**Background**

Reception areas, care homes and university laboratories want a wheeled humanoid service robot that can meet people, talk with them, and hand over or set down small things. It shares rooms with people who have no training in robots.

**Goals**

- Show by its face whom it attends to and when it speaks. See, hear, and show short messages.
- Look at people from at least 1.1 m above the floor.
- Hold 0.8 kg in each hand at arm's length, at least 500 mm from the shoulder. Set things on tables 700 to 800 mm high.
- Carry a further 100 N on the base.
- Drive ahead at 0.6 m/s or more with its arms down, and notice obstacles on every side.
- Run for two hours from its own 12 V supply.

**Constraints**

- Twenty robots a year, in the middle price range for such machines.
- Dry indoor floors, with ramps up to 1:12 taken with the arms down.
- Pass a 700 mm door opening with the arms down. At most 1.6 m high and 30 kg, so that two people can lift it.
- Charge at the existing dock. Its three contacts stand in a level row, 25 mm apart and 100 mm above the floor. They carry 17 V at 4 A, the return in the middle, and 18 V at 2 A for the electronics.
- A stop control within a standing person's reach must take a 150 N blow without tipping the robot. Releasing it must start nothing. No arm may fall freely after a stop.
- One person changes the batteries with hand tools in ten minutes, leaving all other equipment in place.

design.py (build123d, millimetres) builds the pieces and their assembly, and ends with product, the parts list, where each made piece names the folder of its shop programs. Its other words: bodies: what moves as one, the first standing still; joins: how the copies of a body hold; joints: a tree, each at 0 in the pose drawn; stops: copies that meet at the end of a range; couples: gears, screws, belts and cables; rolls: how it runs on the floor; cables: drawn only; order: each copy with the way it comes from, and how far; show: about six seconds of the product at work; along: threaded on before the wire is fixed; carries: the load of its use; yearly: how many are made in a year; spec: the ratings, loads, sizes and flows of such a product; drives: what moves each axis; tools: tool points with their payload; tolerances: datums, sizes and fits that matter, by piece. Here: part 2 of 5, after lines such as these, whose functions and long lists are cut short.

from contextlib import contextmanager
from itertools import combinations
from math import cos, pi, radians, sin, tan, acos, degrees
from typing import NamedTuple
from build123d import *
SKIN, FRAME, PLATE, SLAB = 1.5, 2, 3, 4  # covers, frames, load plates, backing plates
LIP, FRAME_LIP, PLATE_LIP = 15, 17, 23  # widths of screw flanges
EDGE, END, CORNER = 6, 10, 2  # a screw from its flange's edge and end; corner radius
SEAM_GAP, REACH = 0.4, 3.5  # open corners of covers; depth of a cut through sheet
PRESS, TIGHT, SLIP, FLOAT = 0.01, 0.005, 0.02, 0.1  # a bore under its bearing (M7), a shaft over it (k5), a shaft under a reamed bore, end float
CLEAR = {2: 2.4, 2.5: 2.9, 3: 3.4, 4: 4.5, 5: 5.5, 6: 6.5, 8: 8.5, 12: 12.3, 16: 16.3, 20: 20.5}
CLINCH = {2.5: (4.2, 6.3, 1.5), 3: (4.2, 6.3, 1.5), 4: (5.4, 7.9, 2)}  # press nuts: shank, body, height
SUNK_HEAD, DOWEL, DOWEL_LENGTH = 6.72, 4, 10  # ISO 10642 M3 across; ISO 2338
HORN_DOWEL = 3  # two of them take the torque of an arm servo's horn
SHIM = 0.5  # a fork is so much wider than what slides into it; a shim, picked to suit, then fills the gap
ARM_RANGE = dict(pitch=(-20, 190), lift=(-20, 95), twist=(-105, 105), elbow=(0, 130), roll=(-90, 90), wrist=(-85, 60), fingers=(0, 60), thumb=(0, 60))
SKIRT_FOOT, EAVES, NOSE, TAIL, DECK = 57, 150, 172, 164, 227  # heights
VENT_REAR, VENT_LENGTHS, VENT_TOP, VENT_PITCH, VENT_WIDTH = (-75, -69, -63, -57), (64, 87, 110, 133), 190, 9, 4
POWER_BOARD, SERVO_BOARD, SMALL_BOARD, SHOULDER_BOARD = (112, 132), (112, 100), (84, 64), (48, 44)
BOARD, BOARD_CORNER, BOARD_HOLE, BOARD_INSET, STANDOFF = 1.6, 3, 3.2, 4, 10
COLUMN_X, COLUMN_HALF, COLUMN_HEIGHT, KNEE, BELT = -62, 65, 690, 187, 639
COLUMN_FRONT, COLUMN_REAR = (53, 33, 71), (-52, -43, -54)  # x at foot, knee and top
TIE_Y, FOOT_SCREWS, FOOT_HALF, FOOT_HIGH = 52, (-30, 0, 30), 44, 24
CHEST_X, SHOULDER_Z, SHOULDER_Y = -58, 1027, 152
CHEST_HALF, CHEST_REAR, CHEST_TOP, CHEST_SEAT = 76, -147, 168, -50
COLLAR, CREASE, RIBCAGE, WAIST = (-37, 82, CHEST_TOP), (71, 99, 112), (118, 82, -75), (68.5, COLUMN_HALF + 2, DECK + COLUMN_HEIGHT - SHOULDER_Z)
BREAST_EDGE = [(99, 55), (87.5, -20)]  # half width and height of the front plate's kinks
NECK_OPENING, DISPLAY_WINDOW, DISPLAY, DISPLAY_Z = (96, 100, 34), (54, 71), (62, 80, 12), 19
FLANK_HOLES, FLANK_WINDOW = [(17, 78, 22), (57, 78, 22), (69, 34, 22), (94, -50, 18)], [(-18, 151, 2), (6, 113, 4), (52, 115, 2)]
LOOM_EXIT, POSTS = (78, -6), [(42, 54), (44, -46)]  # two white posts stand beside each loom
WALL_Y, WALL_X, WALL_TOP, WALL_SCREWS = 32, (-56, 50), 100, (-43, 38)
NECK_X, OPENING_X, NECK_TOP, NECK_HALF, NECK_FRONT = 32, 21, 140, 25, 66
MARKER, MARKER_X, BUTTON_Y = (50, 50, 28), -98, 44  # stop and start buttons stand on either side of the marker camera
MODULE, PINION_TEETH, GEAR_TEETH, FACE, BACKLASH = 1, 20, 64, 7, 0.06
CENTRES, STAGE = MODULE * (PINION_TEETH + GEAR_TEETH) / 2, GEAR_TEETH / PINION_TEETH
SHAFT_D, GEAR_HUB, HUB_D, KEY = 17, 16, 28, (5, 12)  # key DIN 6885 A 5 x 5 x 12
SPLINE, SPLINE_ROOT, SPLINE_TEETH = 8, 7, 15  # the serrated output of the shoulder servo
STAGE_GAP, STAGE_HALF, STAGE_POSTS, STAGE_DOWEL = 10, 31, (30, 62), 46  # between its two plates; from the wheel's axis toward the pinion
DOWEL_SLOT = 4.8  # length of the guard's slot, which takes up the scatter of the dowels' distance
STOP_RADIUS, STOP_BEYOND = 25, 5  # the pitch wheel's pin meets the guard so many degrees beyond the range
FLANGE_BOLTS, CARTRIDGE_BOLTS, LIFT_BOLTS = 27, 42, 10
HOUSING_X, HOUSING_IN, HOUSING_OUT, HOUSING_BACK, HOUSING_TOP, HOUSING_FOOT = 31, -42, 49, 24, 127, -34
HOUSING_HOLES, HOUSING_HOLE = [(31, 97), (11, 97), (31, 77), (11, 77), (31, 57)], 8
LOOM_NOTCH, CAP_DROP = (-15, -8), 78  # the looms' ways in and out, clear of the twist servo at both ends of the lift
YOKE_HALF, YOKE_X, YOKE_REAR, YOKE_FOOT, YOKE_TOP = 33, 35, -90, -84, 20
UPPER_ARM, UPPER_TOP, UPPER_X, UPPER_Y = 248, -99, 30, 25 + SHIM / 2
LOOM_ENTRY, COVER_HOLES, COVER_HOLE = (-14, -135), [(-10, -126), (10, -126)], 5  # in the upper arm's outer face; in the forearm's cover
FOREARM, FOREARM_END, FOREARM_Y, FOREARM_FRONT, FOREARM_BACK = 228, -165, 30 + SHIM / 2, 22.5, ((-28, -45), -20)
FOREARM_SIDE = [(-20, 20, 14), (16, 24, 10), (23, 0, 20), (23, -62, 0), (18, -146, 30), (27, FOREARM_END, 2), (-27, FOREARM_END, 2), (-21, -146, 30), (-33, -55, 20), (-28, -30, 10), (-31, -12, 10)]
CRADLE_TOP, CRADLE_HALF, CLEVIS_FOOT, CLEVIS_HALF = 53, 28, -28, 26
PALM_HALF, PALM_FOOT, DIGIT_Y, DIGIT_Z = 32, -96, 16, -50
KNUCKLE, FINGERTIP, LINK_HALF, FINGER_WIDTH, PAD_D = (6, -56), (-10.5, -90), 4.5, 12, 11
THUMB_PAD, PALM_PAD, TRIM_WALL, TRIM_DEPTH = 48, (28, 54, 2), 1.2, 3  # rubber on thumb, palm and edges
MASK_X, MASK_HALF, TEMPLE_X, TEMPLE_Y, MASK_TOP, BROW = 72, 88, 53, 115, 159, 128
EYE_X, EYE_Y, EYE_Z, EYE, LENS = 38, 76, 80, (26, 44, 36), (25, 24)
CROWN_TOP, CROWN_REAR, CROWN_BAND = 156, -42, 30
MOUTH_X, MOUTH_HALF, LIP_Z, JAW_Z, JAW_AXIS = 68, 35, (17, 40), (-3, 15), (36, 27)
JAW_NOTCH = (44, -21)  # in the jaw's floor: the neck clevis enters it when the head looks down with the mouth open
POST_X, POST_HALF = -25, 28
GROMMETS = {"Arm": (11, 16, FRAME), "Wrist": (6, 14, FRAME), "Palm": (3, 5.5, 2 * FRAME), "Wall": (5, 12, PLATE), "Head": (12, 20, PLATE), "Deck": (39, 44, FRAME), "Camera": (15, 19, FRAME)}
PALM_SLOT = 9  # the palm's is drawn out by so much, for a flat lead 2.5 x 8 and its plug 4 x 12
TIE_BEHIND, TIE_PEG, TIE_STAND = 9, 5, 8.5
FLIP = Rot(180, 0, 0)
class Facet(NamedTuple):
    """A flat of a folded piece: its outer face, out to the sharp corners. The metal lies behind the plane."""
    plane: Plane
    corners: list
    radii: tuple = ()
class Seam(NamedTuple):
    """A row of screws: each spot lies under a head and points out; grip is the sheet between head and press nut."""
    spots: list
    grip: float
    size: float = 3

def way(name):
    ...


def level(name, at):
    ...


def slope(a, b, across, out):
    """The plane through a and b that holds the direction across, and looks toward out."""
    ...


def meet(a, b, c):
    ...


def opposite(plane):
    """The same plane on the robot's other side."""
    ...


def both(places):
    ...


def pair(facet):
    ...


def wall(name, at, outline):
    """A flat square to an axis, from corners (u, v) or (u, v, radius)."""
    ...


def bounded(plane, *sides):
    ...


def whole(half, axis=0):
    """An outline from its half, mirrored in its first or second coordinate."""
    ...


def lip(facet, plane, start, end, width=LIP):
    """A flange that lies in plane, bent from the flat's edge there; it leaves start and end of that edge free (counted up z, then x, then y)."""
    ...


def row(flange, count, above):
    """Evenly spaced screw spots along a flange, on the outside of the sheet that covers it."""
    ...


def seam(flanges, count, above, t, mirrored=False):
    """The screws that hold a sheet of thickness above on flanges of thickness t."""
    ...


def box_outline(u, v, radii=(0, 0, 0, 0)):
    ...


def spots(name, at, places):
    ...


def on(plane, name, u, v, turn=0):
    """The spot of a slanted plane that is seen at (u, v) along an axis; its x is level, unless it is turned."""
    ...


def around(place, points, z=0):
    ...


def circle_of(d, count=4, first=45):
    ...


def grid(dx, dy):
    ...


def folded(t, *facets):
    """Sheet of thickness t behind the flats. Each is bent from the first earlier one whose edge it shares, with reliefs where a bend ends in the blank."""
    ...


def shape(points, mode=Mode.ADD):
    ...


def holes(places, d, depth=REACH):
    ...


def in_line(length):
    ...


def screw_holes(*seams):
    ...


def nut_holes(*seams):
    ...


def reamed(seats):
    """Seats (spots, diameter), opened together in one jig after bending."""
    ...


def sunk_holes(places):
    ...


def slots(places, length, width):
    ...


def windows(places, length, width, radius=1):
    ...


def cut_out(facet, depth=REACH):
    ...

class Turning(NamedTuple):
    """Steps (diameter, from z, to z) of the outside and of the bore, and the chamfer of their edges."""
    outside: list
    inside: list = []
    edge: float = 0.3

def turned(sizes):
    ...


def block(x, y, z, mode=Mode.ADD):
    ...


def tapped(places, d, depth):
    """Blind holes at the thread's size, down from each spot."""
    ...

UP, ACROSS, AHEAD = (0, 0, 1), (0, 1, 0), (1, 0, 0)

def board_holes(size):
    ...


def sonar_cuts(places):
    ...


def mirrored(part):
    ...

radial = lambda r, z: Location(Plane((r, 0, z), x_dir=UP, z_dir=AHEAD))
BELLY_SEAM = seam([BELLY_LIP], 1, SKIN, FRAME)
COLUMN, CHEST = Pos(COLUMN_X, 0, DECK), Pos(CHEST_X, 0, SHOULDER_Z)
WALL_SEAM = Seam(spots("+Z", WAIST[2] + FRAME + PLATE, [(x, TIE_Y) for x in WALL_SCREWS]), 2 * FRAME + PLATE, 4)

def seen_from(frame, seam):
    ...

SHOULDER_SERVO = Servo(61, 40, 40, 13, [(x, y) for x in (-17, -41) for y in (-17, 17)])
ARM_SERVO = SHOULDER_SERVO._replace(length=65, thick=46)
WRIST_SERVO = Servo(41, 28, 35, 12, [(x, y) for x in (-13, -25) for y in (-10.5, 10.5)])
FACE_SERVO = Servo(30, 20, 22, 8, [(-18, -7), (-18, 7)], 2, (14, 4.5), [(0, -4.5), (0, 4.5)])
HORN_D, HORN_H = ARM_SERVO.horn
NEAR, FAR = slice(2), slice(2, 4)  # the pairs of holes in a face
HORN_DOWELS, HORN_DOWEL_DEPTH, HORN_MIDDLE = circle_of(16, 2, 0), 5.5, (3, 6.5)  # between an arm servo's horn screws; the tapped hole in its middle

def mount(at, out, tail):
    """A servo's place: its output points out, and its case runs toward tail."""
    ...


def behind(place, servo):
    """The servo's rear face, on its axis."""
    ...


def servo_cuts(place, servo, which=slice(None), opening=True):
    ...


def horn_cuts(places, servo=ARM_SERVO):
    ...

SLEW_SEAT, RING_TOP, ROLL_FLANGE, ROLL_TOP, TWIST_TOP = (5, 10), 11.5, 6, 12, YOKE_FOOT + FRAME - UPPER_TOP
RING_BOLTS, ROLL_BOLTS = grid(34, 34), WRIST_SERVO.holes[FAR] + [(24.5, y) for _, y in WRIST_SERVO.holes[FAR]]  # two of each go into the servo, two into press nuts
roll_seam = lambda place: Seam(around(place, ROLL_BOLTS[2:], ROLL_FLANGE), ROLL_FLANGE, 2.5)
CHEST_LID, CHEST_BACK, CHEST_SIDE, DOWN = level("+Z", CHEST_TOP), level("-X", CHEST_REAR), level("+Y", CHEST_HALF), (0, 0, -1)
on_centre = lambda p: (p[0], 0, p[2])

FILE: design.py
YOKE_SLOPE, BREAST = slope(on_centre(COLLAR), on_centre(CREASE), ACROSS, UP), slope(on_centre(CREASE), on_centre(RIBCAGE), ACROSS, AHEAD)
UNDERCUT, BELLY = slope(on_centre(RIBCAGE), on_centre(WAIST), ACROSS, AHEAD), level("+X", WAIST[0])
FLANK = slope(COLLAR, RIBCAGE, Vector(CREASE) - Vector(COLLAR), ACROSS)
SEAT = slope((CHEST_REAR, 0, CHEST_SEAT), (COLUMN_X + COLUMN_REAR[2] - CHEST_X - 2, 0, WAIST[2]), ACROSS, DOWN)
inner = lambda *planes: [p.offset(-SKIN) for p in planes]
clear_of = lambda plane: plane.offset(-SKIN - SEAM_GAP)
SIDE_FLAT = bounded(CHEST_SIDE, *inner(CHEST_LID), FLANK, clear_of(UNDERCUT), level("-Z", WAIST[2]), *inner(SEAT, CHEST_BACK))
FLANK_FLAT = bounded(FLANK, CHEST_SIDE, *inner(CHEST_LID), clear_of(YOKE_SLOPE), *inner(BREAST), clear_of(UNDERCUT))
LID_LIP, BREAST_LIP = lip(SIDE_FLAT, *inner(CHEST_LID), 20, 10), lip(FLANK_FLAT, *inner(BREAST), 14, 12)
BACK_LIP, SEAT_LIP = lip(SIDE_FLAT, *inner(CHEST_BACK), 14, 60), lip(SIDE_FLAT, *inner(SEAT), 30, 30)
CHEST_FRONT_SEAM = seam([LID_LIP, BREAST_LIP], 2, SKIN, SKIN)
CHEST_BACK_SEAM = Seam(row(BACK_LIP, 2, SKIN) + row(SEAT_LIP, 1, SKIN), 2 * SKIN)
CHEST_FLOOR = wall("-Z", WAIST[2], box_outline((-56, 60), (SKIN - CHEST_HALF, CHEST_HALF - SKIN), (3, 3, 3, 3)))
CHEST_FLOOR_LIP = lip(CHEST_FLOOR, *inner(CHEST_SIDE), 10, 10, FRAME_LIP)
CHEST_SIDE_SEAM = seam([CHEST_FLOOR_LIP], 3, SKIN, FRAME)
NECK_SEAM = Seam(spots("+Z", WALL_TOP + FRAME, [(x, WALL_Y + 15) for x in (2, 20)]), FRAME + PLATE)
CROSS_SEAM = Seam(spots("-X", WALL_X[0] - FRAME, [(WALL_Y + 15, z) for z in (-66, 0, 66)]), FRAME + PLATE, 4)
SERVO_BOARD_AT = Location(Plane((WALL_X[0] - STANDOFF, 0, 22), x_dir=UP, z_dir=(-1, 0, 0)))
PITCH_AXIS = Location(Plane((0, WALL_Y - PLATE, 0), x_dir=UP, z_dir=ACROSS))
PITCH_STAGE = PITCH_AXIS * FLIP
CARTRIDGE_SCREWS = around(PITCH_STAGE, circle_of(CARTRIDGE_BOLTS))
PITCH_SERVO, ENCODER_LEAD = mount((0, WALL_Y, CENTRES), (0, -1, 0), UP), on(level("+Y", WALL_Y), "+Y", 36, 70)
PAN_SERVO = mount((NECK_X, 0, NECK_TOP - FRAME), UP, (-1, 0, 0))
DISPLAY_AT, STRAP_DROP, STRAP_HALF = on(BREAST, "+X", 0, DISPLAY_Z), -17, 12
DISPLAY_SEAM = Seam(around(DISPLAY_AT, [(s * y, STRAP_DROP) for s in (-1, 1) for y in (45, 62)]), 2 * SKIN)
DISPLAY_SCREWS = [(x, STRAP_DROP) for x in (-20, 20)]
CHEST_SONARS = [on(BREAST, "+X", -23, 94), on(BELLY, "+X", 0, -137)]
CHEST_BUTTON, CHEST_LED, SPEAKER, SPEAKER_SCREWS = on(BREAST, "+X", 0, -35), on(BREAST, "+X", -24, 64), on(UNDERCUT, "+X", 0, -88), 72
MARKER_AT, MARKER_SCREWS = Pos(MARKER_X, 0, CHEST_TOP), 42
STOP_BUTTON, START_BUTTON = spots("+Z", CHEST_TOP, [(MARKER_X, s * BUTTON_Y) for s in (-1, 1)])  # struck downward, ahead of the casters, which cannot tip the robot
POST_PLACES, LOOM_AT = [on(FLANK, "+Y", *POSTS[0]), on(CHEST_SIDE, "+Y", *POSTS[1])], on(FLANK, "+Y", *LOOM_EXIT, -90)


def across_chest(plane, edge):
    """A flat of the chest's front, from the (half width, height) of its left edge."""
    left = [on(plane, "+X", y, z).position for y, z in edge]
    return Facet(plane, left + [Vector(p.X, -p.Y, p.Z) for p in left[::-1]])


def make_chest_front():
    collar, crease, ribcage, waist = (p[1:] for p in (COLLAR, CREASE, RIBCAGE, WAIST))
    lid = wall("+Z", CHEST_TOP, whole([(CHEST_REAR, CHEST_HALF, 2), (meet(CHEST_LID, CHEST_SIDE, FLANK).X, CHEST_HALF), COLLAR[:2]], 1))
    with BuildPart() as front:
        folded(SKIN, across_chest(BREAST, [crease, *BREAST_EDGE, ribcage]), across_chest(YOKE_SLOPE, [collar, crease]), lid,
               across_chest(UNDERCUT, [ribcage, waist]), across_chest(BELLY, [waist, (COLUMN_HALF, DECK + BELT - SHOULDER_Z)]))
        windows([on(YOKE_SLOPE, "+Z", OPENING_X, 0)], *NECK_OPENING)
        holes([on(YOKE_SLOPE, "+Z", 58, 62)], 6)
        windows([DISPLAY_AT], *DISPLAY_WINDOW)
        sonar_cuts(CHEST_SONARS)
        slots([SPEAKER], 52, 12)
        holes(around(SPEAKER, in_line(SPEAKER_SCREWS)) + around(MARKER_AT, in_line(MARKER_SCREWS)), CLEAR[3])
        holes([CHEST_BUTTON], CLEAR[12])
        holes([CHEST_LED], 5.1)
        holes([MARKER_AT], 30)
        holes([STOP_BUTTON], CLEAR[16])
        holes([START_BUTTON], CLEAR[12])
        screw_holes(DISPLAY_SEAM, *[s._replace(spots=both(s.spots)) for s in (CHEST_FRONT_SEAM, seen_from(CHEST.inverse() * COLUMN, BELLY_SEAM))])
    return front.part


def make_left_chest_side():
    with BuildPart() as side:
        folded(SKIN, SIDE_FLAT, FLANK_FLAT, LID_LIP, BACK_LIP, SEAT_LIP, BREAST_LIP)
        for x, z, d in FLANK_HOLES:
            holes([on(FLANK, "+Y", x, z)], d, SKIN + 0.1)
        cut_out(Facet(FLANK, [on(FLANK, "+Y", x, z).position for x, z, _ in FLANK_WINDOW], [r for *_, r in FLANK_WINDOW]))
        holes([LOOM_AT], CLEAR[20], SKIN + 0.1)
        holes([on(CHEST_SIDE, "+Y", 0, 0)], 40)
        holes(POST_PLACES, CLEAR[4])
        screw_holes(CHEST_SIDE_SEAM)
        nut_holes(CHEST_FRONT_SEAM, CHEST_BACK_SEAM)
    return side.part


def make_right_chest_side():
    return mirrored(make_left_chest_side())


def make_chest_back():
    edges = (CHEST_SIDE, opposite(CHEST_SIDE))
    with BuildPart() as back:
        folded(SKIN, bounded(CHEST_BACK, edges[0], clear_of(CHEST_LID), edges[1], SEAT), bounded(SEAT, edges[0], CHEST_BACK, edges[1], level("-Z", WAIST[2])))
        slots([on(CHEST_BACK, "-X", 0, 12 * k) for k in range(5)], 80, VENT_WIDTH)
        screw_holes(CHEST_BACK_SEAM._replace(spots=both(CHEST_BACK_SEAM.spots)))
    return back.part


def make_chest_floor():
    with BuildPart() as floor:
        folded(FRAME, CHEST_FLOOR, *pair(CHEST_FLOOR_LIP))
        slots([Pos(0, 0, WAIST[2] + FRAME)], 84, 44)  # way of the main harness
        screw_holes(WALL_SEAM._replace(spots=both(WALL_SEAM.spots)))
        nut_holes(CHEST_SIDE_SEAM._replace(spots=both(CHEST_SIDE_SEAM.spots)))
    return floor.part


def make_left_shoulder_wall():
    foot, outside = WAIST[2] + FRAME, WALL_Y - PLATE
    with BuildPart() as plate:
        web = wall("-Y", outside, box_outline(WALL_X, (foot, WALL_TOP), (0, 0, 10, 10)))
        folded(PLATE, web, lip(web, level("-Z", foot), 0, 0, TIE_Y + 10 - outside), lip(web, level("+Z", WALL_TOP), 48, 20, 26), lip(web, level("-X", WALL_X[0]), 30, 22, 27))
        reamed(WALL_SEATS)
        sunk_holes(CARTRIDGE_SCREWS)
        holes(around(PITCH_STAGE, STAGE_SCREWS), CLEAR[3])
        servo_cuts(PITCH_SERVO, SHOULDER_SERVO, opening=False)
        holes([ENCODER_LEAD], GROMMETS["Wall"][1])
        screw_holes(WALL_SEAM)
        nut_holes(NECK_SEAM, CROSS_SEAM)
    return plate.part


def make_right_shoulder_wall():
    return mirrored(make_left_shoulder_wall())


def make_cross_plate():
    with BuildPart() as plate:
        folded(FRAME, wall("-X", WALL_X[0] - FRAME, box_outline((-WALL_Y - 24, WALL_Y + 24), (-78, 80), (4, 4, 4, 4))))
        slots(spots("-X", WALL_X[0] - FRAME, [(0, -50)]), 52, 28)  # cable way
        screw_holes(CROSS_SEAM._replace(spots=both(CROSS_SEAM.spots)))
        holes(around(SERVO_BOARD_AT, board_holes(SERVO_BOARD), -STANDOFF), CLINCH[3][0])
    return plate.part


def make_neck_bracket():
    span, foot = (-6, NECK_FRONT - 13), WALL_TOP + FRAME
    with BuildPart() as bracket:
        top = wall("+Z", NECK_TOP, box_outline((span[0], NECK_FRONT), (-NECK_HALF, NECK_HALF)))
        folded(FRAME, top, *pair(wall("+Y", NECK_HALF, box_outline(span, (foot, NECK_TOP)))),
               *pair(wall("+Z", foot, box_outline(span, (NECK_HALF, WALL_Y + 22), (0, 0, 4, 4)))), lip(top, level("+X", NECK_FRONT), 0, 0, 22))
        servo_cuts(PAN_SERVO, WRIST_SERVO)
        nut_holes(roll_seam(PAN_SERVO))
        screw_holes(NECK_SEAM._replace(spots=both(NECK_SEAM.spots)))
    return bracket.part


def make_display_strap():
    half, deep, band = DISPLAY[0] / 2 + 2, -SKIN - DISPLAY[2], (STRAP_DROP - STRAP_HALF, STRAP_DROP + STRAP_HALF)
    with BuildPart() as strap:
        flats = [wall("+Z", deep, box_outline((-half, half), band))]
        for s, name in ((1, "-X"), (-1, "+X")):
            flats += [wall(name, s * half, box_outline(band, (deep, -SKIN))), wall("+Z", -SKIN, box_outline((s * half, s * 68), band, (0, 3, 3, 0)))]
        folded(SKIN, *flats)
        holes(spots("+Z", deep, DISPLAY_SCREWS), CLEAR[3])
        nut_holes(seen_from(DISPLAY_AT.inverse(), DISPLAY_SEAM))
    return strap.part


LOOM_POST = Turning([(16, 0, 22)], edge=1.5)


def make_loom_post():
    with BuildPart() as post:
        turned(LOOM_POST)
        tapped([FLIP], 4, 12)
    return post.part


# ---------------------------------------------------------------- shoulder drives
# A stage has the wheel's axis for z and the pinion on +x. Its base plate (the shoulder wall, or the gear plate) lies behind z = 0, its guard beyond the gap.
# The pinion runs in a bearing F6701 in each, so that the servo gives torque alone; all seats of a plate are cut in one set-up. Two dowels set the guard, one in a hole and one in a slot
PINION_AT, GUARD_TOP, GEAR_AT = Pos(CENTRES, 0), STAGE_GAP + PLATE, 1
STAGE_SCREWS, STAGE_DOWELS = [(x, s * (STAGE_HALF - EDGE)) for x in STAGE_POSTS for s in (-1, 1)], [(STAGE_DOWEL, s * (STAGE_HALF - EDGE)) for s in (-1, 1)]
PINION_SEAT_D, LIFT_SEAT_D = 18 + PRESS, 23 - PRESS  # for bearings F6701 and F6703
stage_seats = lambda face, dowel: [([face * PINION_AT], PINION_SEAT_D), (around(face, STAGE_DOWELS), dowel)]
GUARD_SEAM, GUARD_SEATS = Seam(around(FLIP, STAGE_SCREWS), GUARD_TOP), stage_seats(Pos(0, 0, GUARD_TOP), DOWEL + SLIP)
GEAR_PLATE_SEAM, GEAR_PLATE_SEATS = Seam(around(FLIP, [(STAGE_POSTS[1], y) for y in (-10, 10)], SLAB + FRAME), SLAB + FRAME), [([Location()], LIFT_SEAT_D), *stage_seats(Location(), DOWEL - PRESS)]
GEAR_PLATE_SCREWS = around(FLIP, STAGE_SCREWS, SLAB)
ENCODER_RING, ENCODER_HEAD = (HUB_D + 6, 3), ((17.5, 28), 12, 4.5)  # absolute encoder of the joint itself: ring across and wide; head from and to, half width, height
ENCODER_SCREWS = around(Pos(0, 0, GUARD_TOP), [(23.5, -8), (23.5, 8)])
STOP_MIDDLE, STOP_SWING = sum(ARM_RANGE["pitch"]) / 2, (ARM_RANGE["pitch"][1] - ARM_RANGE["pitch"][0]) / 2 + STOP_BEYOND
STOP_HOLES = [(STOP_RADIUS * cos(radians(180 - STOP_MIDDLE)), s * STOP_RADIUS * sin(radians(180 - STOP_MIDDLE))) for s in (1, -1)]  # for the left and for the right shoulder

REACH_OUT = SHOULDER_Y + HOUSING_IN - WALL_Y + PLATE  # from the wall's inner face to the shoulder housing
PITCH_END = GEAR_AT + GEAR_HUB + FLOAT  # the end washer seats on the shaft, and leaves the bearings free
CARTRIDGE = Turning([(30 - SLIP, 0, PLATE), (48, PLATE, 9), (32, 9, REACH_OUT - 7)], [(26 - PRESS, 0, 5), (23, 5, REACH_OUT - 12), (26 - PRESS, REACH_OUT - 12, REACH_OUT - 7)])  # seats for two bearings 6803
WALL_SEATS = [([PITCH_STAGE], CARTRIDGE.outside[0][0] + SLIP), *stage_seats(PITCH_STAGE, DOWEL - PRESS)]
PITCH_SHAFT = Turning([(SHAFT_D - SLIP, -PITCH_END, 0), (SHAFT_D + TIGHT, 0, REACH_OUT - 7), (19.5, REACH_OUT - 7, REACH_OUT - 6), (38, REACH_OUT - 6, REACH_OUT), (12, REACH_OUT, REACH_OUT + FRAME)])
LIFT_SEAT, LIFT_END, LIFT_BASE = HOUSING_X - 3, YOKE_X - FRAME, HOUSING_X - FRAME - SLAB  # inner faces of the housing's bearings F6703, of the yoke's cheeks and of the gear plate
LIFT_COLLAR = LIFT_BASE - GEAR_AT - GEAR_HUB
LIFT_SHAFT = Turning([(SHAFT_D - SLIP, -LIFT_END, -LIFT_SEAT), (20, -LIFT_SEAT, LIFT_COLLAR), (SHAFT_D - SLIP, LIFT_COLLAR, LIFT_END)])
GEAR_FACE = ((STAGE_GAP - FACE) / 2 - GEAR_AT, (STAGE_GAP + FACE) / 2 - GEAR_AT)
GEAR = Turning([(19.5, 0, GEAR_FACE[0]), (MODULE * (GEAR_TEETH + 2), *GEAR_FACE), (HUB_D, GEAR_FACE[1], GEAR_HUB)], [(SHAFT_D, 0, GEAR_HUB)], 0.2)
PINION_MIDDLE = Pos(0, 0, PLATE + STAGE_GAP / 2)  # from the servo's face
JOURNAL = (STAGE_GAP / 2 - 1, STAGE_GAP / 2 + PLATE - 0.5)  # from and to, either side of the pinion's middle
PINION = Turning([(12 + PRESS, -JOURNAL[1], -JOURNAL[0]), (13.5, -JOURNAL[0], -FACE / 2), (MODULE * (PINION_TEETH + 2), -FACE / 2, FACE / 2), (13.5, FACE / 2, JOURNAL[0]), (12 + PRESS, *JOURNAL)],
                 [(SPLINE_ROOT, -JOURNAL[1], JOURNAL[1])], 0.2)
END_WASHER = Turning([(26, 0, 2.5)], [(CLEAR[5], 0, 2.5)])
KEY_DEPTH, KEYWAY_TO = 3, SHAFT_D / 2 + 2.3
PITCH_KEY, LIFT_KEY = -GEAR_AT - GEAR_HUB / 2, LIFT_COLLAR + GEAR_HUB / 2


def serration(play):
    """The corners of the servo's spline, with a tooth on +x."""
    tips, roots = circle_of(SPLINE + play, SPLINE_TEETH, 0), circle_of(SPLINE_ROOT + play, SPLINE_TEETH, 180 / SPLINE_TEETH)
    return [corner for tooth in zip(tips, roots) for corner in tooth]


def tooth_outline(teeth):
    """An involute wheel of 20 degrees, with a tooth on +x."""
    pitch = MODULE * teeth / 2
    base, root, tip = pitch * cos(radians(20)), pitch - 1.25 * MODULE, pitch + MODULE
    involute = lambda r: tan(acos(min(base / r, 1))) - acos(min(base / r, 1))
    half = lambda r: (pi * MODULE / 2 - BACKLASH) / (2 * pitch) + involute(pitch) - involute(r)
    at = lambda r, a: Vector(r * cos(a), r * sin(a))
    radii, edges = (root, (root + tip) / 2, tip), []
    for a in [2 * pi * k / teeth for k in range(teeth)]:
        up, down = [at(r, a - half(r)) for r in radii], [at(r, a + half(r)) for r in radii[::-1]]
        edges += [Edge.make_three_point_arc(*up), Edge.make_line(up[-1], down[0]), Edge.make_three_point_arc(*down), Edge.make_line(down[-1], at(root, a + 2 * pi / teeth - half(root)))]
    return Face(Wire(edges))


def cut_teeth(teeth, z):
    with BuildSketch(Plane.XY.offset(z)) as gaps:
        Circle(MODULE * teeth / 2 + 3)
        add(tooth_outline(teeth), mode=Mode.SUBTRACT)
    extrude(gaps.sketch, amount=FACE, mode=Mode.SUBTRACT)


def keyseat(z):
    with BuildSketch(Plane(radial(SHAFT_D / 2 - KEY_DEPTH, z))) as seat:
        SlotOverall(KEY[1], KEY[0])
    extrude(seat.sketch, amount=KEY[0], mode=Mode.SUBTRACT)


def make_shoulder_gear():  # quenched and tempered like its pinion; both run in MoS2 gear grease. At the rated torque the flanks bear 800 MPa, of 1000 for a million meshes
    with BuildPart() as gear:
        turned(GEAR)
        cut_teeth(GEAR_TEETH, GEAR_FACE[0])
        block((0, KEYWAY_TO), (-KEY[0] / 2, KEY[0] / 2), (0, GEAR_HUB), Mode.SUBTRACT)
        with Locations(*STOP_HOLES):
            Hole((DOWEL - PRESS) / 2)
    return gear.part


def make_shoulder_pinion():
    with BuildPart() as pinion:
        turned(PINION)
        cut_teeth(PINION_TEETH, -FACE / 2)
        with BuildSketch():
            shape(serration(0))
        extrude(amount=JOURNAL[1], both=True, mode=Mode.SUBTRACT)
    return pinion.part


def make_gear_plate():  # base of the lift stage, centred on the lift shaft by a bearing of its own
    with BuildPart() as plate:
        folded(SLAB, wall("+Z", 0, whole([(STAGE_POSTS[1] + 7, STAGE_HALF, 5), (STAGE_POSTS[0] - 7, STAGE_HALF, 5), (-17, 15, 12)], 1)))
        reamed(GEAR_PLATE_SEATS)
        sunk_holes(GEAR_PLATE_SCREWS)
        nut_holes(GEAR_PLATE_SEAM)
    return plate.part


def make_gear_guard():  # covers the mesh, and carries the pinion's second bearing, the encoder's head and the lift servo; its two horns stop the pitch wheel's pin
    stop = lambda r: tuple(Vector(r, -DOWEL / 2).rotate(Axis.Z, 180 - STOP_SWING))[:2]
    horn, top = stop(STOP_RADIUS + 6), CENTRES + SHOULDER_SERVO.length - SHOULDER_SERVO.nose - 1
    with BuildPart() as guard:
        folded(PLATE, wall("+Z", GUARD_TOP, whole([(top, 22, 4), (STAGE_POSTS[1] + 6, STAGE_HALF, 6), (horn[0] + 2, STAGE_HALF, 2), horn, stop(ENCODER_RING[0] / 2)], 1)))
        holes([Pos(0, 0, GUARD_TOP)], ENCODER_RING[0] + 3)
        (seat, seat_d), ((hole, slot), dowel_d) = GUARD_SEATS
        reamed([(seat, seat_d), ([hole], dowel_d)])
        slots([slot * Rot(0, 0, 90)], DOWEL_SLOT, dowel_d)
        servo_cuts(PINION_AT * Pos(0, 0, GUARD_TOP) * Rot(0, 180, 0), SHOULDER_SERVO, opening=False)
        holes(ENCODER_SCREWS, 2.5)
        nut_holes(GUARD_SEAM)
    return guard.part


def make_pitch_cartridge():
    with BuildPart() as cartridge:
        turned(CARTRIDGE)
        tapped(around(Pos(0, 0, 9), circle_of(CARTRIDGE_BOLTS)), 3, 9 - PLATE)
    return cartridge.part


def make_pitch_shaft():
    with BuildPart() as shaft:
        turned(PITCH_SHAFT)
        keyseat(PITCH_KEY)
        tapped([Pos(0, 0, -PITCH_END) * FLIP], 5, 12)
        tapped(around(Pos(0, 0, REACH_OUT), circle_of(FLANGE_BOLTS)), 4, 6)
    return shaft.part


LIFT_ENDS = [Pos(0, 0, LIFT_END), Pos(0, 0, -LIFT_END) * FLIP]  # in each, two dowels take the torque and two screws hold the yoke
LIFT_DOWELS, LIFT_SCREWS = ([p for end in LIFT_ENDS for p in around(end, circle_of(LIFT_BOLTS, 2, first))] for first in (0, 90))
LIFT_DOWEL_HOLE, LIFT_SCREW_HOLE = (DOWEL - PRESS, DOWEL_LENGTH - FRAME + 1), (4, 10.5)
SHAFT_ZONE, SHEET_ZONE = 0.02, 0.04  # true position of these dowels' holes in the shaft, and in yoke and cheek; all are reamed through hardened jig bushes


def make_lift_shaft():
    with BuildPart() as shaft:
        turned(LIFT_SHAFT)
        keyseat(LIFT_KEY)
        tapped(LIFT_DOWELS, *LIFT_DOWEL_HOLE)
        tapped(LIFT_SCREWS, *LIFT_SCREW_HOLE)
    return shaft.part


def make_end_washer():
    with BuildPart() as washer:
        turned(END_WASHER)
    return washer.part


# ---------------------------------------------------------------- shoulder housing and yoke, about the crossing of pitch and lift
LIFT_AXIS = Location(Plane((0, 0, 0), x_dir=UP, z_dir=AHEAD))
LIFT_STAGE, LIFT_SERVO = LIFT_AXIS * Pos(0, 0, LIFT_BASE) * FLIP, mount((LIFT_BASE - GUARD_TOP, 0, CENTRES), AHEAD, UP)
LIFT_BORES = spots("+X", HOUSING_X, [(0, 0)]) + spots("-X", -HOUSING_X, [(0, 0)])
FLANGE_SCREWS = spots("+Y", HOUSING_IN + FRAME, circle_of(FLANGE_BOLTS))
CAP_FLAT = wall("+Z", HOUSING_TOP, [(FRAME - HOUSING_X, -31), (HOUSING_X - FRAME, -31), (HOUSING_X - FRAME, HOUSING_OUT - 4.5), (HOUSING_X - 2 * FRAME, HOUSING_OUT - 2.5), (5, HOUSING_OUT - 2.5), (FRAME - HOUSING_X, HOUSING_BACK - 1)])
CAP_LIPS = [lip(CAP_FLAT, level("+X", HOUSING_X - FRAME), 50, 2), lip(CAP_FLAT, level("-X", FRAME - HOUSING_X), 4, 10)]
CAP_SEAM = Seam(row(CAP_LIPS[0], 1, FRAME) + row(CAP_LIPS[1], 2, FRAME), FRAME + SKIN)
CAP_SKIRT = lip(CAP_FLAT, slope(*CAP_FLAT.corners[-2:], UP, ACROSS), 4, 2, CAP_DROP)
INNER_WALL, BACKING_HALF, BACKING_TOP, BACKING_AT = (-22, 62), HOUSING_X - 2 * FRAME, 56, Pos(0, HOUSING_IN + FRAME + SLAB / 2, 0)
BACKING_EDGE = BACKING_HALF - EDGE
BACKING_SEAM = Seam(spots("-Y", HOUSING_IN, [(BACKING_EDGE, INNER_WALL[0] + EDGE), (BACKING_EDGE, BACKING_TOP - EDGE), (-BACKING_EDGE, BACKING_TOP - EDGE), (-BACKING_EDGE, 28)]), FRAME + SLAB)
SHOULDER_BOARD_AT = Location(Plane((0, -7, HOUSING_TOP - STANDOFF), x_dir=(0, -1, 0), z_dir=DOWN))  # hangs under the cap

LOOM_TIES = [Location(Plane((FRAME - HOUSING_X, y, z), x_dir=run, z_dir=AHEAD)) for y, z, run in ((-28, 12, UP), (2, 19, ACROSS))]  # of the loom that comes in, and the one that goes on
TWIST_LEAD, = spots("-X", -HOUSING_X, [(-14, 101)])
# The lift wheel's cover: its wall, its gap round the wheel, its reach inward and upward from the axis, and the height of its rim's inner end
COVER_WALL, COVER_GAP, COVER_IN, COVER_TOP, COVER_RIM_END, COVER_PILOT = 1.2, 1.3, -31, 6.5, -18, (1.7, 8)
COVER_SCREWS = spots("+Y", HOUSING_OUT, [(21, z) for z in (-2, 10)])


def notched(half, top, radius=0):
    """The inner wall or its backing plate, with the loom's notch at the lower rear corner."""
    (x, z), low = LOOM_NOTCH, INNER_WALL[0]
    return [(-half, z), (x, z, 2), (x, low, 3), (half, low, radius), (half, top, radius), (-half, top, radius)]


def make_left_shoulder_housing():
    low, high = INNER_WALL
    with BuildPart() as housing:
        folded(FRAME, wall("+X", HOUSING_X, [(HOUSING_IN, low), (HOUSING_IN + 5, HOUSING_FOOT, 3), (24, HOUSING_FOOT, 15), (HOUSING_OUT, -8), (HOUSING_OUT, HOUSING_TOP), (-32, HOUSING_TOP, 4), (HOUSING_IN, high)]),
               wall("-Y", HOUSING_IN, notched(HOUSING_X, high)),
               wall("-X", -HOUSING_X, [(HOUSING_IN, LOOM_NOTCH[1]), (-28, LOOM_NOTCH[1], 4), (-16, low, 6), (HOUSING_BACK, low, 12), (HOUSING_BACK, HOUSING_TOP, 2), (-32, HOUSING_TOP, 4), (HOUSING_IN, high)]),
               wall("+Y", HOUSING_OUT, [(HOUSING_X, -8), (HOUSING_X, HOUSING_TOP), (6, HOUSING_TOP, 2), (6, 45, 5), (15, 32, 5), (15, -8, 2)]))
        holes(spots("+X", HOUSING_X, HOUSING_HOLES), HOUSING_HOLE)
        holes(LIFT_BORES, LIFT_SEAT_D)
        holes(FLANGE_SCREWS, CLEAR[4])
        holes(spots("-Y", HOUSING_IN, [(0, 0)]), PITCH_SHAFT.outside[-1][0] + 0.2)
        holes(LOOM_TIES, TIE_PEG)
        holes([TWIST_LEAD], GROMMETS["Wrist"][1])
        holes(COVER_SCREWS, CLEAR[2])
        screw_holes(CAP_SEAM, BACKING_SEAM, seen_from(LIFT_STAGE, GEAR_PLATE_SEAM))
    return housing.part


def make_housing_plate():  # takes the arm's moment from the pitch shaft's flange out to the housing's corners
    with BuildPart() as plate:
        folded(SLAB, wall("+Y", SLAB / 2, notched(BACKING_HALF, BACKING_TOP, 3)))
        holes([BACKING_AT.inverse() * p for p in FLANGE_SCREWS], CLEAR[4], SLAB + 1)
        nut_holes(seen_from(BACKING_AT.inverse(), BACKING_SEAM))
    return plate.part


def make_right_shoulder_housing():
    return mirrored(make_left_shoulder_housing())


def make_left_gear_cover():  # keeps fingers from the lift wheel where the guard ends, and the grease on it
    inside, face = GEAR.outside[1][0] / 2 + COVER_GAP, LIFT_BASE - GEAR_AT - GEAR_FACE[1] - COVER_GAP
    outside, flank, back = inside + COVER_WALL, HOUSING_OUT - FRAME, HOUSING_X - 2 * FRAME
    with BuildPart() as cover:
        with BuildSketch(Plane.YZ.offset(face - COVER_WALL)):
            Circle(outside)
            Rectangle(2 * outside, COVER_TOP, align=(Align.CENTER, Align.MIN))
            split(bisect_by=Plane.XZ.offset(-COVER_TOP))
            split(bisect_by=Plane.YZ.offset(COVER_IN))
        extrude(amount=back - face + COVER_WALL)
        block((face, back), (inside, flank), (-8, 16))
        with BuildSketch(Plane.YZ.offset(face)):
            Circle(inside)
            Rectangle(2 * inside, inside, align=(Align.CENTER, Align.MIN))
            with Locations((COVER_IN, COVER_RIM_END)):
                Rectangle(-COVER_IN, -COVER_RIM_END, align=Align.MIN)  # the rim ends at its full thickness
        extrude(amount=back - face, mode=Mode.SUBTRACT)
        with BuildSketch(Plane.YZ.offset(face)):
            SlotCenterPoint((0, inside), (0, 0), HUB_D + 2 * COVER_GAP)
        extrude(amount=-COVER_WALL, mode=Mode.SUBTRACT)
        tapped([p * Pos(0, 0, -FRAME) for p in COVER_SCREWS], *COVER_PILOT)
    return cover.part


def make_right_gear_cover():
    return mirrored(make_left_gear_cover())


def make_left_shoulder_cap():
    with BuildPart() as cap:
        folded(SKIN, CAP_FLAT, *CAP_LIPS, CAP_SKIRT)
        nut_holes(CAP_SEAM)
        holes(around(SHOULDER_BOARD_AT, board_holes(SHOULDER_BOARD), -STANDOFF), CLINCH[3][0])
    return cap.part


def make_right_shoulder_cap():
    return mirrored(make_left_shoulder_cap())


TWIST_SERVO, CHEEK_LOW, CHEEK_HIGH = mount((0, 0, YOKE_FOOT + FRAME), DOWN, (-1, 0, 0)), -35, -14
RING_SEAM = Seam(around(TWIST_SERVO, RING_BOLTS[2:], RING_TOP), RING_TOP, 2.5)
CHEEK_SEAM = Seam(both(spots("+Y", YOKE_HALF, [(x, (CHEEK_LOW + CHEEK_HIGH) / 2) for x in (-45, -56)])), 2 * FRAME)
CHEEK_DOWELS, CHEEK_SCREWS = ([LIFT_AXIS * p * Pos(0, 0, FRAME) for p in places] for places in (LIFT_DOWELS, LIFT_SCREWS))
YOKE_SEATS, CHEEK_SEATS = [(CHEEK_DOWELS[:2], DOWEL + SLIP)], [(CHEEK_DOWELS[2:], DOWEL + SLIP)]


def make_shoulder_yoke():
    upright = -YOKE_X - 1  # clear of the housing while the yoke goes onto its dowels
    with BuildPart() as yoke:
        folded(FRAME, wall("-Z", YOKE_FOOT, box_outline((YOKE_REAR, YOKE_X), (-YOKE_HALF, YOKE_HALF))),
               wall("+X", YOKE_X, whole([(YOKE_HALF, YOKE_FOOT), (YOKE_HALF, -30, 30), (25, YOKE_TOP, 8)])),
               *pair(wall("+Y", YOKE_HALF, [(YOKE_REAR, YOKE_FOOT), (26, YOKE_FOOT), (26, -56, 3), (upright, -56, 2), (upright, CHEEK_HIGH, 2), (YOKE_REAR + 10, CHEEK_HIGH, 6), (YOKE_REAR, CHEEK_LOW, 6)])))
        holes(CHEEK_SCREWS[:2], CLEAR[4])
        reamed(YOKE_SEATS)
        servo_cuts(TWIST_SERVO, ARM_SERVO)
        nut_holes(RING_SEAM)
        screw_holes(CHEEK_SEAM)
    return yoke.part


def make_yoke_cheek():  # goes onto the lift shaft last, and is then screwed to the yoke where it lies
    half = YOKE_HALF - FRAME
    with BuildPart() as cheek:
        plate = wall("+X", -LIFT_END, whole([(half, CHEEK_LOW), (half, CHEEK_HIGH), (16, 16, 8)]))
        folded(FRAME, plate, *pair(lip(plate, level("+Y", half), 0, 0, 30)))
        holes(CHEEK_SCREWS[2:], CLEAR[4])
        reamed(CHEEK_SEATS)
        nut_holes(CHEEK_SEAM)
    return cheek.part


# ---------------------------------------------------------------- upper arm, about the lift axis
ELBOW_SERVO, UPPER_FOOT = mount((0, UPPER_Y - FRAME, -UPPER_ARM), ACROSS, UP), -UPPER_ARM - 20
UPPER_CAP = wall("+Z", UPPER_TOP, box_outline((-UPPER_X, UPPER_X), (-UPPER_Y - FRAME, UPPER_Y + FRAME), (0, 2, 2, 0)))
UPPER_BACK = wall("-X", -UPPER_X, box_outline((FRAME - UPPER_Y, UPPER_Y - FRAME), (-UPPER_ARM + 25, UPPER_TOP)))
COLLAR_LIP, SPINE_LIP = lip(UPPER_CAP, level("+Y", UPPER_Y + FRAME), 9, 2, 19), lip(UPPER_BACK, level("+Y", UPPER_Y - FRAME), 32, 50, FRAME_LIP)
COLLAR_SEAM, SPINE_SEAM = Seam(both(row(COLLAR_LIP, 2, 0)), 2 * FRAME), seam([SPINE_LIP], 2, FRAME, FRAME, True)
UPPER_LOOM, = spots("+Y", UPPER_Y, [LOOM_ENTRY])
SPINE_SEATS = [(around(Pos(0, 0, UPPER_TOP), HORN_DOWELS), HORN_DOWEL + SLIP)]
TWIST_PLATE = (51, 45)  # under the cap: spreads the arm's moment from the hub
TWIST_SEAM = Seam(around(Pos(0, 0, UPPER_TOP), grid(TWIST_PLATE[0] - 11, TWIST_PLATE[1] - 13)), FRAME + PLATE, 2.5)


def make_left_upper_arm_channel():
    top = UPPER_TOP - 2 * FRAME - 0.5
    with BuildPart() as channel:
        folded(FRAME, wall("+X", UPPER_X, box_outline((-UPPER_Y, UPPER_Y), (UPPER_FOOT, top))),
               *pair(wall("+Y", UPPER_Y, box_outline((-UPPER_X, UPPER_X), (UPPER_FOOT, top), (8, 0, 0, 2)))))
        for face in (ELBOW_SERVO, behind(ELBOW_SERVO, ARM_SERVO)):
            servo_cuts(face, ARM_SERVO, opening=False)
            slots([face * Pos(20, 0, FRAME)], 40 + HORN_D + 2, HORN_D + 2)  # the horn and the idler slide in
        holes(spots("+X", UPPER_X, [(0, -UPPER_ARM)]), 7)
        holes([UPPER_LOOM], GROMMETS["Arm"][1])
        nut_holes(COLLAR_SEAM)
        screw_holes(SPINE_SEAM)
    return channel.part


def make_right_upper_arm_channel():
    return mirrored(make_left_upper_arm_channel())


def make_upper_arm_spine():
    with BuildPart() as spine:
        folded(FRAME, UPPER_BACK, UPPER_CAP, *pair(COLLAR_LIP), *pair(SPINE_LIP))
        horn_cuts([Pos(0, 0, UPPER_TOP)])
        reamed(SPINE_SEATS)
        screw_holes(COLLAR_SEAM, TWIST_SEAM)
        nut_holes(SPINE_SEAM)
    return spine.part


def make_twist_plate():
    with BuildPart() as plate:
        with BuildSketch(Plane.XY.offset(UPPER_TOP - FRAME)):
            RectangleRounded(*TWIST_PLATE, 3)
        extrude(amount=-PLATE)
        horn_cuts([Pos(0, 0, UPPER_TOP - FRAME)])
        holes(around(Pos(0, 0, UPPER_TOP - FRAME), HORN_DOWELS), CLEAR[HORN_DOWEL])
        nut_holes(TWIST_SEAM)
    return plate.part


# Opposite a horn, from the servo's rear face; seats for a bearing 685, which stays clear of the plate that covers it
IDLER_SEAT = 1.5
IDLER = Turning([(HORN_D, 0.5, HORN_H)], [(9, 0.5, IDLER_SEAT), (11 - PRESS, IDLER_SEAT, HORN_H)])
IDLER_PIN = Turning([(6.5, 0, IDLER_SEAT), (5 + TIGHT, IDLER_SEAT, 5.5)], [(2.7, 0, 5.5)], 0.2)


def make_idler():
    with BuildPart() as idler:
        turned(IDLER)
        tapped(around(Pos(0, 0, HORN_H), ARM_SERVO.bolts), 2.5, HORN_H)
    return idler.part


def make_idler_pin():
    with BuildPart() as pin:
        turned(IDLER_PIN)
    return pin.part


def make_horn_shim():  # between an idler and its fork
    with BuildPart() as shim:
        with BuildSketch():
            Circle(HORN_D / 2)
            Circle(4, mode=Mode.SUBTRACT)
            with Locations(*ARM_SERVO.bolts):
                Circle(CLEAR[2.5] / 2, mode=Mode.SUBTRACT)
        extrude(amount=SHIM)
    return shim.part


def make_case_shim():  # between a servo's case and its fork, under a pair of screws of either size of servo
    short, long = 2 * WRIST_SERVO.holes[1][1], ARM_SERVO.holes[0][0] - ARM_SERVO.holes[2][0]
    with BuildPart() as shim:
        with BuildSketch():
            SlotCenterPoint((14, 0), (28, 0), 8)
            Circle(CLEAR[2.5] / 2, mode=Mode.SUBTRACT)
            SlotCenterPoint(((short + long) / 2, 0), (long, 0), CLEAR[2.5], mode=Mode.SUBTRACT)
        extrude(amount=SHIM)
    return shim.part


# ---------------------------------------------------------------- forearm, about the elbow
ROLL_SERVO = mount((0, 0, FOREARM_END + FRAME), DOWN, ACROSS)
FOREARM_EDGE, FOREARM_TIP = level("+Y", FOREARM_Y), level("-Z", FOREARM_END)
FOREARM_REAR = slope((FOREARM_BACK[0][0], 0, FOREARM_BACK[0][1]), (FOREARM_BACK[1], 0, FOREARM_END), ACROSS, (-1, 0, 0))
FOREARM_WEB = bounded(FOREARM_REAR, FOREARM_EDGE, FOREARM_TIP, opposite(FOREARM_EDGE), level("+Z", FOREARM_BACK[0][1]))
FOREARM_CAP = wall("-Z", FOREARM_END, box_outline((FOREARM_BACK[1], FOREARM_FRONT - SKIN), (-FOREARM_Y, FOREARM_Y)))
FOREARM_FACE = wall("+X", FOREARM_FRONT, box_outline((-FOREARM_Y, FOREARM_Y), (FOREARM_END + 2, -60)))
WEB_LIP, FACE_LIP = lip(FOREARM_WEB, FOREARM_EDGE, 48, 0, FRAME_LIP), lip(FOREARM_FACE, FOREARM_EDGE, 40, 0)
CUFF_LIP = lip(FOREARM_CAP, level("+X", FOREARM_FRONT - SKIN), 0, 0, FRAME_LIP)
WEB_SEAM, FACE_SEAM, CUFF_SEAM = seam([WEB_LIP], 2, FRAME, FRAME, True), seam([FACE_LIP], 2, FRAME, SKIN, True), seam([CUFF_LIP], 2, SKIN, FRAME)
SIDE_PLATE_AT, FOREARM_LOOM = Pos(0, FOREARM_Y + FRAME / 2, 0), on(FOREARM_REAR, "-X", 0, -108)
FOREARM_SEATS = [(spots("+Y", FRAME / 2, [(y, x) for x, y in HORN_DOWELS]), HORN_DOWEL + SLIP)]


def make_forearm_side():
    with BuildPart() as side:
        folded(FRAME, wall("+Y", FRAME / 2, FOREARM_SIDE))
        horn_cuts(spots("+Y", 0, [(0, 0)]))
        holes(spots("+Y", 0, [(0, 0)]), CLEAR[HORN_MIDDLE[0]])
        reamed(FOREARM_SEATS)
        screw_holes(*[seen_from(SIDE_PLATE_AT.inverse(), s) for s in (WEB_SEAM, FACE_SEAM)])
    return side.part


def make_forearm_frame():
    with BuildPart() as frame:
        folded(FRAME, FOREARM_WEB, FOREARM_CAP, CUFF_LIP, *pair(WEB_LIP))
        servo_cuts(ROLL_SERVO, WRIST_SERVO)
        holes([FOREARM_LOOM], GROMMETS["Wrist"][1])
        nut_holes(WEB_SEAM, CUFF_SEAM, roll_seam(ROLL_SERVO))
    return frame.part


def make_forearm_cover():
    with BuildPart() as cover:
        folded(SKIN, FOREARM_FACE, *pair(FACE_LIP))
        holes(spots("+X", FOREARM_FRONT, COVER_HOLES), COVER_HOLE)
        nut_holes(FACE_SEAM)
        screw_holes(CUFF_SEAM)
    return cover.part


# ---------------------------------------------------------------- wrist and hand, about the wrist axis; the neck uses cradle and clevis too
CASE_X = (WRIST_SERVO.thick + SHIM) / 2
HORN_X, PALM_X = CASE_X + HORN_H, {"+X": CASE_X, "-X": CASE_X - WRIST_SERVO.thick}
BEND_SERVO, DIGIT_SERVOS = mount((CASE_X, 0, 0), AHEAD, UP), [mount((CASE_X, s * DIGIT_Y, DIGIT_Z), AHEAD, DOWN) for s in (1, -1)]
PALM_LEAD = Pos(0, 0, CLEVIS_FOOT + FRAME)
PALM_SEAM = Seam(around(PALM_LEAD, grid(20, 32)), 2 * FRAME, 2.5)
PALM_COVER_SEAM = Seam([p for name, x in PALM_X.items() for p in spots(name, x + way(name).X * FRAME, [(0, PALM_FOOT + 9)])], FRAME + SKIN, 2.5)
PALM_OUTLINE = lambda top: box_outline((-PALM_HALF, PALM_HALF), (PALM_FOOT, top), (3, 3, 0, 0))


def make_servo_cradle():
    leg = whole([(CRADLE_HALF, CRADLE_TOP), (CRADLE_HALF, 40, 3), (22, 32, 3), (22, 9, 3)])
    with BuildPart() as cradle:
        folded(FRAME, wall("+Z", CRADLE_TOP, box_outline((-CASE_X - FRAME, CASE_X + FRAME), (-CRADLE_HALF, CRADLE_HALF))), wall("+X", CASE_X + FRAME, leg), wall("-X", -CASE_X - FRAME, leg))
        horn_cuts([Pos(0, 0, CRADLE_TOP)])
        servo_cuts(BEND_SERVO, WRIST_SERVO, NEAR)
        servo_cuts(behind(BEND_SERVO, WRIST_SERVO), WRIST_SERVO, FAR)
    return cradle.part


def clevis():
    leg, x = whole([(CLEVIS_HALF, CLEVIS_FOOT), (CLEVIS_HALF, -10, 6), (12, 12, 8)]), HORN_X + FRAME
    folded(FRAME, wall("-Z", CLEVIS_FOOT, box_outline((-x, x), (-CLEVIS_HALF, CLEVIS_HALF))), wall("+X", x, leg), wall("-X", -x, leg))
    horn_cuts([*spots("+X", x, [(0, 0)]), *spots("-X", -x, [(0, 0)])])


def palm_slot(place):
    slots([place], PALM_SLOT + GROMMETS["Palm"][1], GROMMETS["Palm"][1])


def make_servo_clevis():
    with BuildPart() as fork:
        clevis()
        palm_slot(PALM_LEAD)
        screw_holes(PALM_SEAM)
    return fork.part


def make_neck_clevis():
    with BuildPart() as fork:
        clevis()
        horn_cuts([Pos(0, 0, CLEVIS_FOOT)])
    return fork.part


def make_palm_front():
    x = CASE_X + FRAME
    with BuildPart() as palm:
        folded(FRAME, wall("+X", x, PALM_OUTLINE(CLEVIS_FOOT)), wall("+Z", CLEVIS_FOOT, box_outline((PALM_X["-X"] - FRAME, x), (-PALM_HALF, PALM_HALF), (2, 0, 0, 2))))
        for place in DIGIT_SERVOS:
            servo_cuts(place, WRIST_SERVO, FAR)
        palm_slot(Pos(0, 0, CLEVIS_FOOT))
        nut_holes(PALM_SEAM)
        screw_holes(PALM_COVER_SEAM)
    return palm.part


def make_palm_back():
    with BuildPart() as palm:
        folded(FRAME, wall("-X", PALM_X["-X"] - FRAME, PALM_OUTLINE(CLEVIS_FOOT - FRAME - SEAM_GAP)))
        for place in DIGIT_SERVOS:
            servo_cuts(behind(place, WRIST_SERVO), WRIST_SERVO, FAR)
        screw_holes(PALM_COVER_SEAM)
    return palm.part


def make_palm_cover():
    top, (front, back) = CLEVIS_FOOT - 2 * FRAME - 0.5, PALM_X.values()
    with BuildPart() as cover:
        foot = wall("-Z", PALM_FOOT, box_outline((back, front), (-PALM_HALF, PALM_HALF)))
        folded(SKIN, foot, *pair(wall("+Y", PALM_HALF, box_outline((back + 0.3, front - 0.3), (PALM_FOOT, top), (0, 0, 2, 2)))), *[lip(foot, level(name, x), 22, 22) for name, x in PALM_X.items()])
        nut_holes(PALM_COVER_SEAM)
    return cover.part


def make_palm_pad():  # what the fingers draw in lies on rubber
    with BuildPart() as pad:
        with BuildSketch():
            RectangleRounded(*PALM_PAD[:2], 4)
        extrude(amount=PALM_PAD[2])
    return pad.part


def bar(a, b):
    with Locations(Pos((a[0] + b[0]) / 2, (a[1] + b[1]) / 2) * Rot(0, 0, Vector(AHEAD).get_signed_angle(Vector(b) - Vector(a), Vector(UP)))):
        SlotCenterToCenter((Vector(b) - Vector(a)).length, 2 * LINK_HALF)


def make_finger_link():
    with BuildPart() as link:
        with BuildSketch(Plane.XZ):
            Circle(HORN_D / 2 + 0.5)
            bar((0, 0), KNUCKLE)
            bar(KNUCKLE, FINGERTIP)
            with Locations(*ARM_SERVO.bolts, KNUCKLE, FINGERTIP, *[(KNUCKLE[0] * f, KNUCKLE[1] * f) for f in (0.4, 0.6, 0.8)]):
                Circle(CLEAR[2.5] / 2, mode=Mode.SUBTRACT)
        extrude(amount=FRAME / 2, both=True)
    return link.part


def make_finger_plate():
    with BuildPart() as plate:
        with BuildSketch(Plane.XZ):
            bar(KNUCKLE, FINGERTIP)
            with Locations(KNUCKLE, FINGERTIP):
                Circle(CLEAR[2.5] / 2, mode=Mode.SUBTRACT)
        extrude(amount=FRAME / 2, both=True)
    return plate.part


BRIDGE = 2 * (HORN_X - FINGER_WIDTH - FRAME)
FINGER_SPACER, KNUCKLE_POST, THUMB_POST = Turning([(5, 0, FINGER_WIDTH)], [(2.7, 0, FINGER_WIDTH)], 0.2), Turning([(5, 0, BRIDGE)], edge=0.2), Turning([(5, 0, 2 * HORN_X)], edge=0.2)
POST_THREAD, post_ends = (2.5, 7), lambda post: [FLIP, Pos(0, 0, post.outside[0][2])]


def make_finger_spacer():
    with BuildPart() as spacer:
        turned(FINGER_SPACER)
    return spacer.part


def make_knuckle_post():
    with BuildPart() as post:
        turned(KNUCKLE_POST)
        tapped(post_ends(KNUCKLE_POST), *POST_THREAD)
    return post.part


def make_thumb_post():
    with BuildPart() as post:
        turned(THUMB_POST)
        tapped(post_ends(THUMB_POST), *POST_THREAD)
    return post.part


# ---------------------------------------------------------------- head
NECK_TURN = Rot(0, 0, 90)  # cradle and clevis, turned so that their axis lies across
TEMPLE = slope((MASK_X, MASK_HALF, 0), (TEMPLE_X, TEMPLE_Y, 0), UP, AHEAD)
POST_FOOT = CRADLE_TOP + FRAME
HEAD_SEAM = Seam(around(Pos(0, 0, CRADLE_TOP - FRAME) * FLIP, ARM_SERVO.bolts), 2 * FRAME + PLATE, 2.5)
CROWN_SEAM = Seam(spots("+Z", CROWN_TOP, [(x, y) for x in (POST_X + 16, POST_X + 38) for y in (-14, 14)]), SKIN + PLATE)
EAR_SEAM = Seam(spots("+Y", TEMPLE_Y + SKIN, [(x, CROWN_TOP - 16) for x in (20, 40)]), 3 * SKIN)
LOBE_SEAM = Seam(spots("+Y", TEMPLE_Y + SKIN, [(41, 50)]), 2 * SKIN)
LIP_SEAM = Seam(spots("+Z", LIP_Z[1] + FRAME, [(48, y) for y in (-6, 6)]), FRAME + SKIN, 2.5)
JAW_SERVO = mount((JAW_AXIS[0], MOUTH_HALF - SKIN - FACE_SERVO.thick, JAW_AXIS[1]), (0, -1, 0), AHEAD)
EYE_AXIS = Pos(EYE_X, 0, EYE_Z)
GAZE_SERVO = mount((EYE_X, PLATE - POST_HALF + FACE_SERVO.thick, EYE_Z), ACROSS, (-1, 0, 0))
EYE_SERVO = mount((0, EYE_Y, EYE[2] / 2 + FACE_SERVO.horn[1]), DOWN, (0, -1, 0))  # on the eye bar
HEAD_LOOM, = spots("-X", POST_X, [(0, EYE_Z + 34)])
MICROPHONES, CAMERA_BOARD_SCREWS = both([Pos(42, 72, CROWN_TOP)]), 34


def make_head_post():
    top, sides = CROWN_TOP - SKIN, (-POST_HALF, POST_HALF)
    with BuildPart() as post:
        folded(PLATE, wall("-X", POST_X, box_outline(sides, (POST_FOOT, top))), wall("-Z", POST_FOOT, box_outline((POST_X, 14), sides, (0, 4, 4, 0))),
               wall("+Z", top, box_outline((POST_X, 20), sides, (0, 4, 4, 0))), wall("-Y", -POST_HALF, box_outline((POST_X, EYE_X - 8), (EYE_Z - 11, EYE_Z + 11), (0, 3, 3, 0))))
        servo_cuts(behind(GAZE_SERVO, FACE_SERVO), FACE_SERVO, opening=False)
        holes([HEAD_LOOM], GROMMETS["Head"][1])
        nut_holes(HEAD_SEAM, CROWN_SEAM)
    return post.part


def make_mouth_bracket():
    x, low, sides = CRADLE_HALF + 4, LIP_Z[1] + FRAME, (-15, 15)
    with BuildPart() as bracket:
        folded(FRAME, wall("+Z", POST_FOOT, box_outline((-14, x), sides, (3, 0, 0, 3))), wall("+X", x, box_outline(sides, (low, POST_FOOT))), wall("+Z", low, box_outline((x, 56), sides, (0, 3, 3, 0))))
        screw_holes(HEAD_SEAM, LIP_SEAM)
    return bracket.part


def mouth_flats(z, rear):
    return [wall("+X", MOUTH_X, box_outline((-MOUTH_HALF, MOUTH_HALF), z)), *pair(wall("+Y", MOUTH_HALF, box_outline((rear, MOUTH_X), z, (3, 0, 0, 3))))]


def make_upper_lip():
    half = MOUTH_HALF - 5
    with BuildPart() as upper:
        folded(SKIN, *mouth_flats(LIP_Z, 26), wall("+Z", LIP_Z[1], box_outline((34, MOUTH_X), (-half, half), (3, 0, 0, 3))))
        servo_cuts(behind(JAW_SERVO, FACE_SERVO), FACE_SERVO, opening=False)
        nut_holes(LIP_SEAM)
    return upper.part


def make_jaw():
    half, y, (x, z), (notch_x, notch_y) = MOUTH_HALF - 5, JAW_SERVO.position.Y - FACE_SERVO.horn[1], JAW_AXIS, JAW_NOTCH
    floor = [(MOUTH_X, -half), (MOUTH_X, half), (54, half, 2), (54, y), (x - 8, y), (x - 8, notch_y, 3), (notch_x, notch_y, 2), (notch_x, -half, 2)]
    with BuildPart() as jaw:
        folded(SKIN, *mouth_flats(JAW_Z, x - 2), wall("-Z", JAW_Z[0], floor),
               wall("+Y", y, box_outline((x - 8, x + 8), (JAW_Z[0], z + 8), (0, 0, 7, 7))))
        horn_cuts([JAW_SERVO * Pos(0, 0, FACE_SERVO.horn[1])], FACE_SERVO)
    return jaw.part


def make_eye_bar():
    z, y, half = EYE_SERVO.position.Z, GAZE_SERVO.position.Y + FACE_SERVO.horn[1], 12
    with BuildPart() as beam:
        folded(SKIN, wall("+Z", z, box_outline((-half, half), (-EYE_Y - half, EYE_Y + half), (6, 6, 6, 6))),
               wall("-X", -half, box_outline((y, y + 22), (-9, z), (0, 4, 0, 0))), wall("-Y", y, box_outline((-half, 9), (-9, 9), (0, 7, 7, 0))))
        for place in both([EYE_SERVO]):
            servo_cuts(place, FACE_SERVO)
        horn_cuts([EYE_AXIS.inverse() * GAZE_SERVO * Pos(0, 0, FACE_SERVO.horn[1])], FACE_SERVO)
    return beam.part


EYE_HORN_SCREWS, EYE_ROOF = [(y, x) for x, y in FACE_SERVO.bolts], 3


def make_eye_carrier():
    with BuildPart() as carrier:
        with BuildSketch() as plan:
            Rectangle(*EYE[:2])
            fillet(plan.vertices().group_by(Axis.X)[-1], 9)
        extrude(amount=EYE[2] / 2, both=True)
        holes(spots("+X", 0, [(0, 0)]), LENS[0] + 0.6, EYE[0])
        holes(spots("+Z", EYE[2] / 2, EYE_HORN_SCREWS), CLEAR[2], EYE_ROOF)
        tapped(spots("+Z", EYE[2] / 2 - EYE_ROOF, EYE_HORN_SCREWS), 4.6, EYE[2])  # way of the driver
        tapped(spots("-X", -EYE[0] / 2, in_line(CAMERA_BOARD_SCREWS)), 1.7, 8)
    return carrier.part
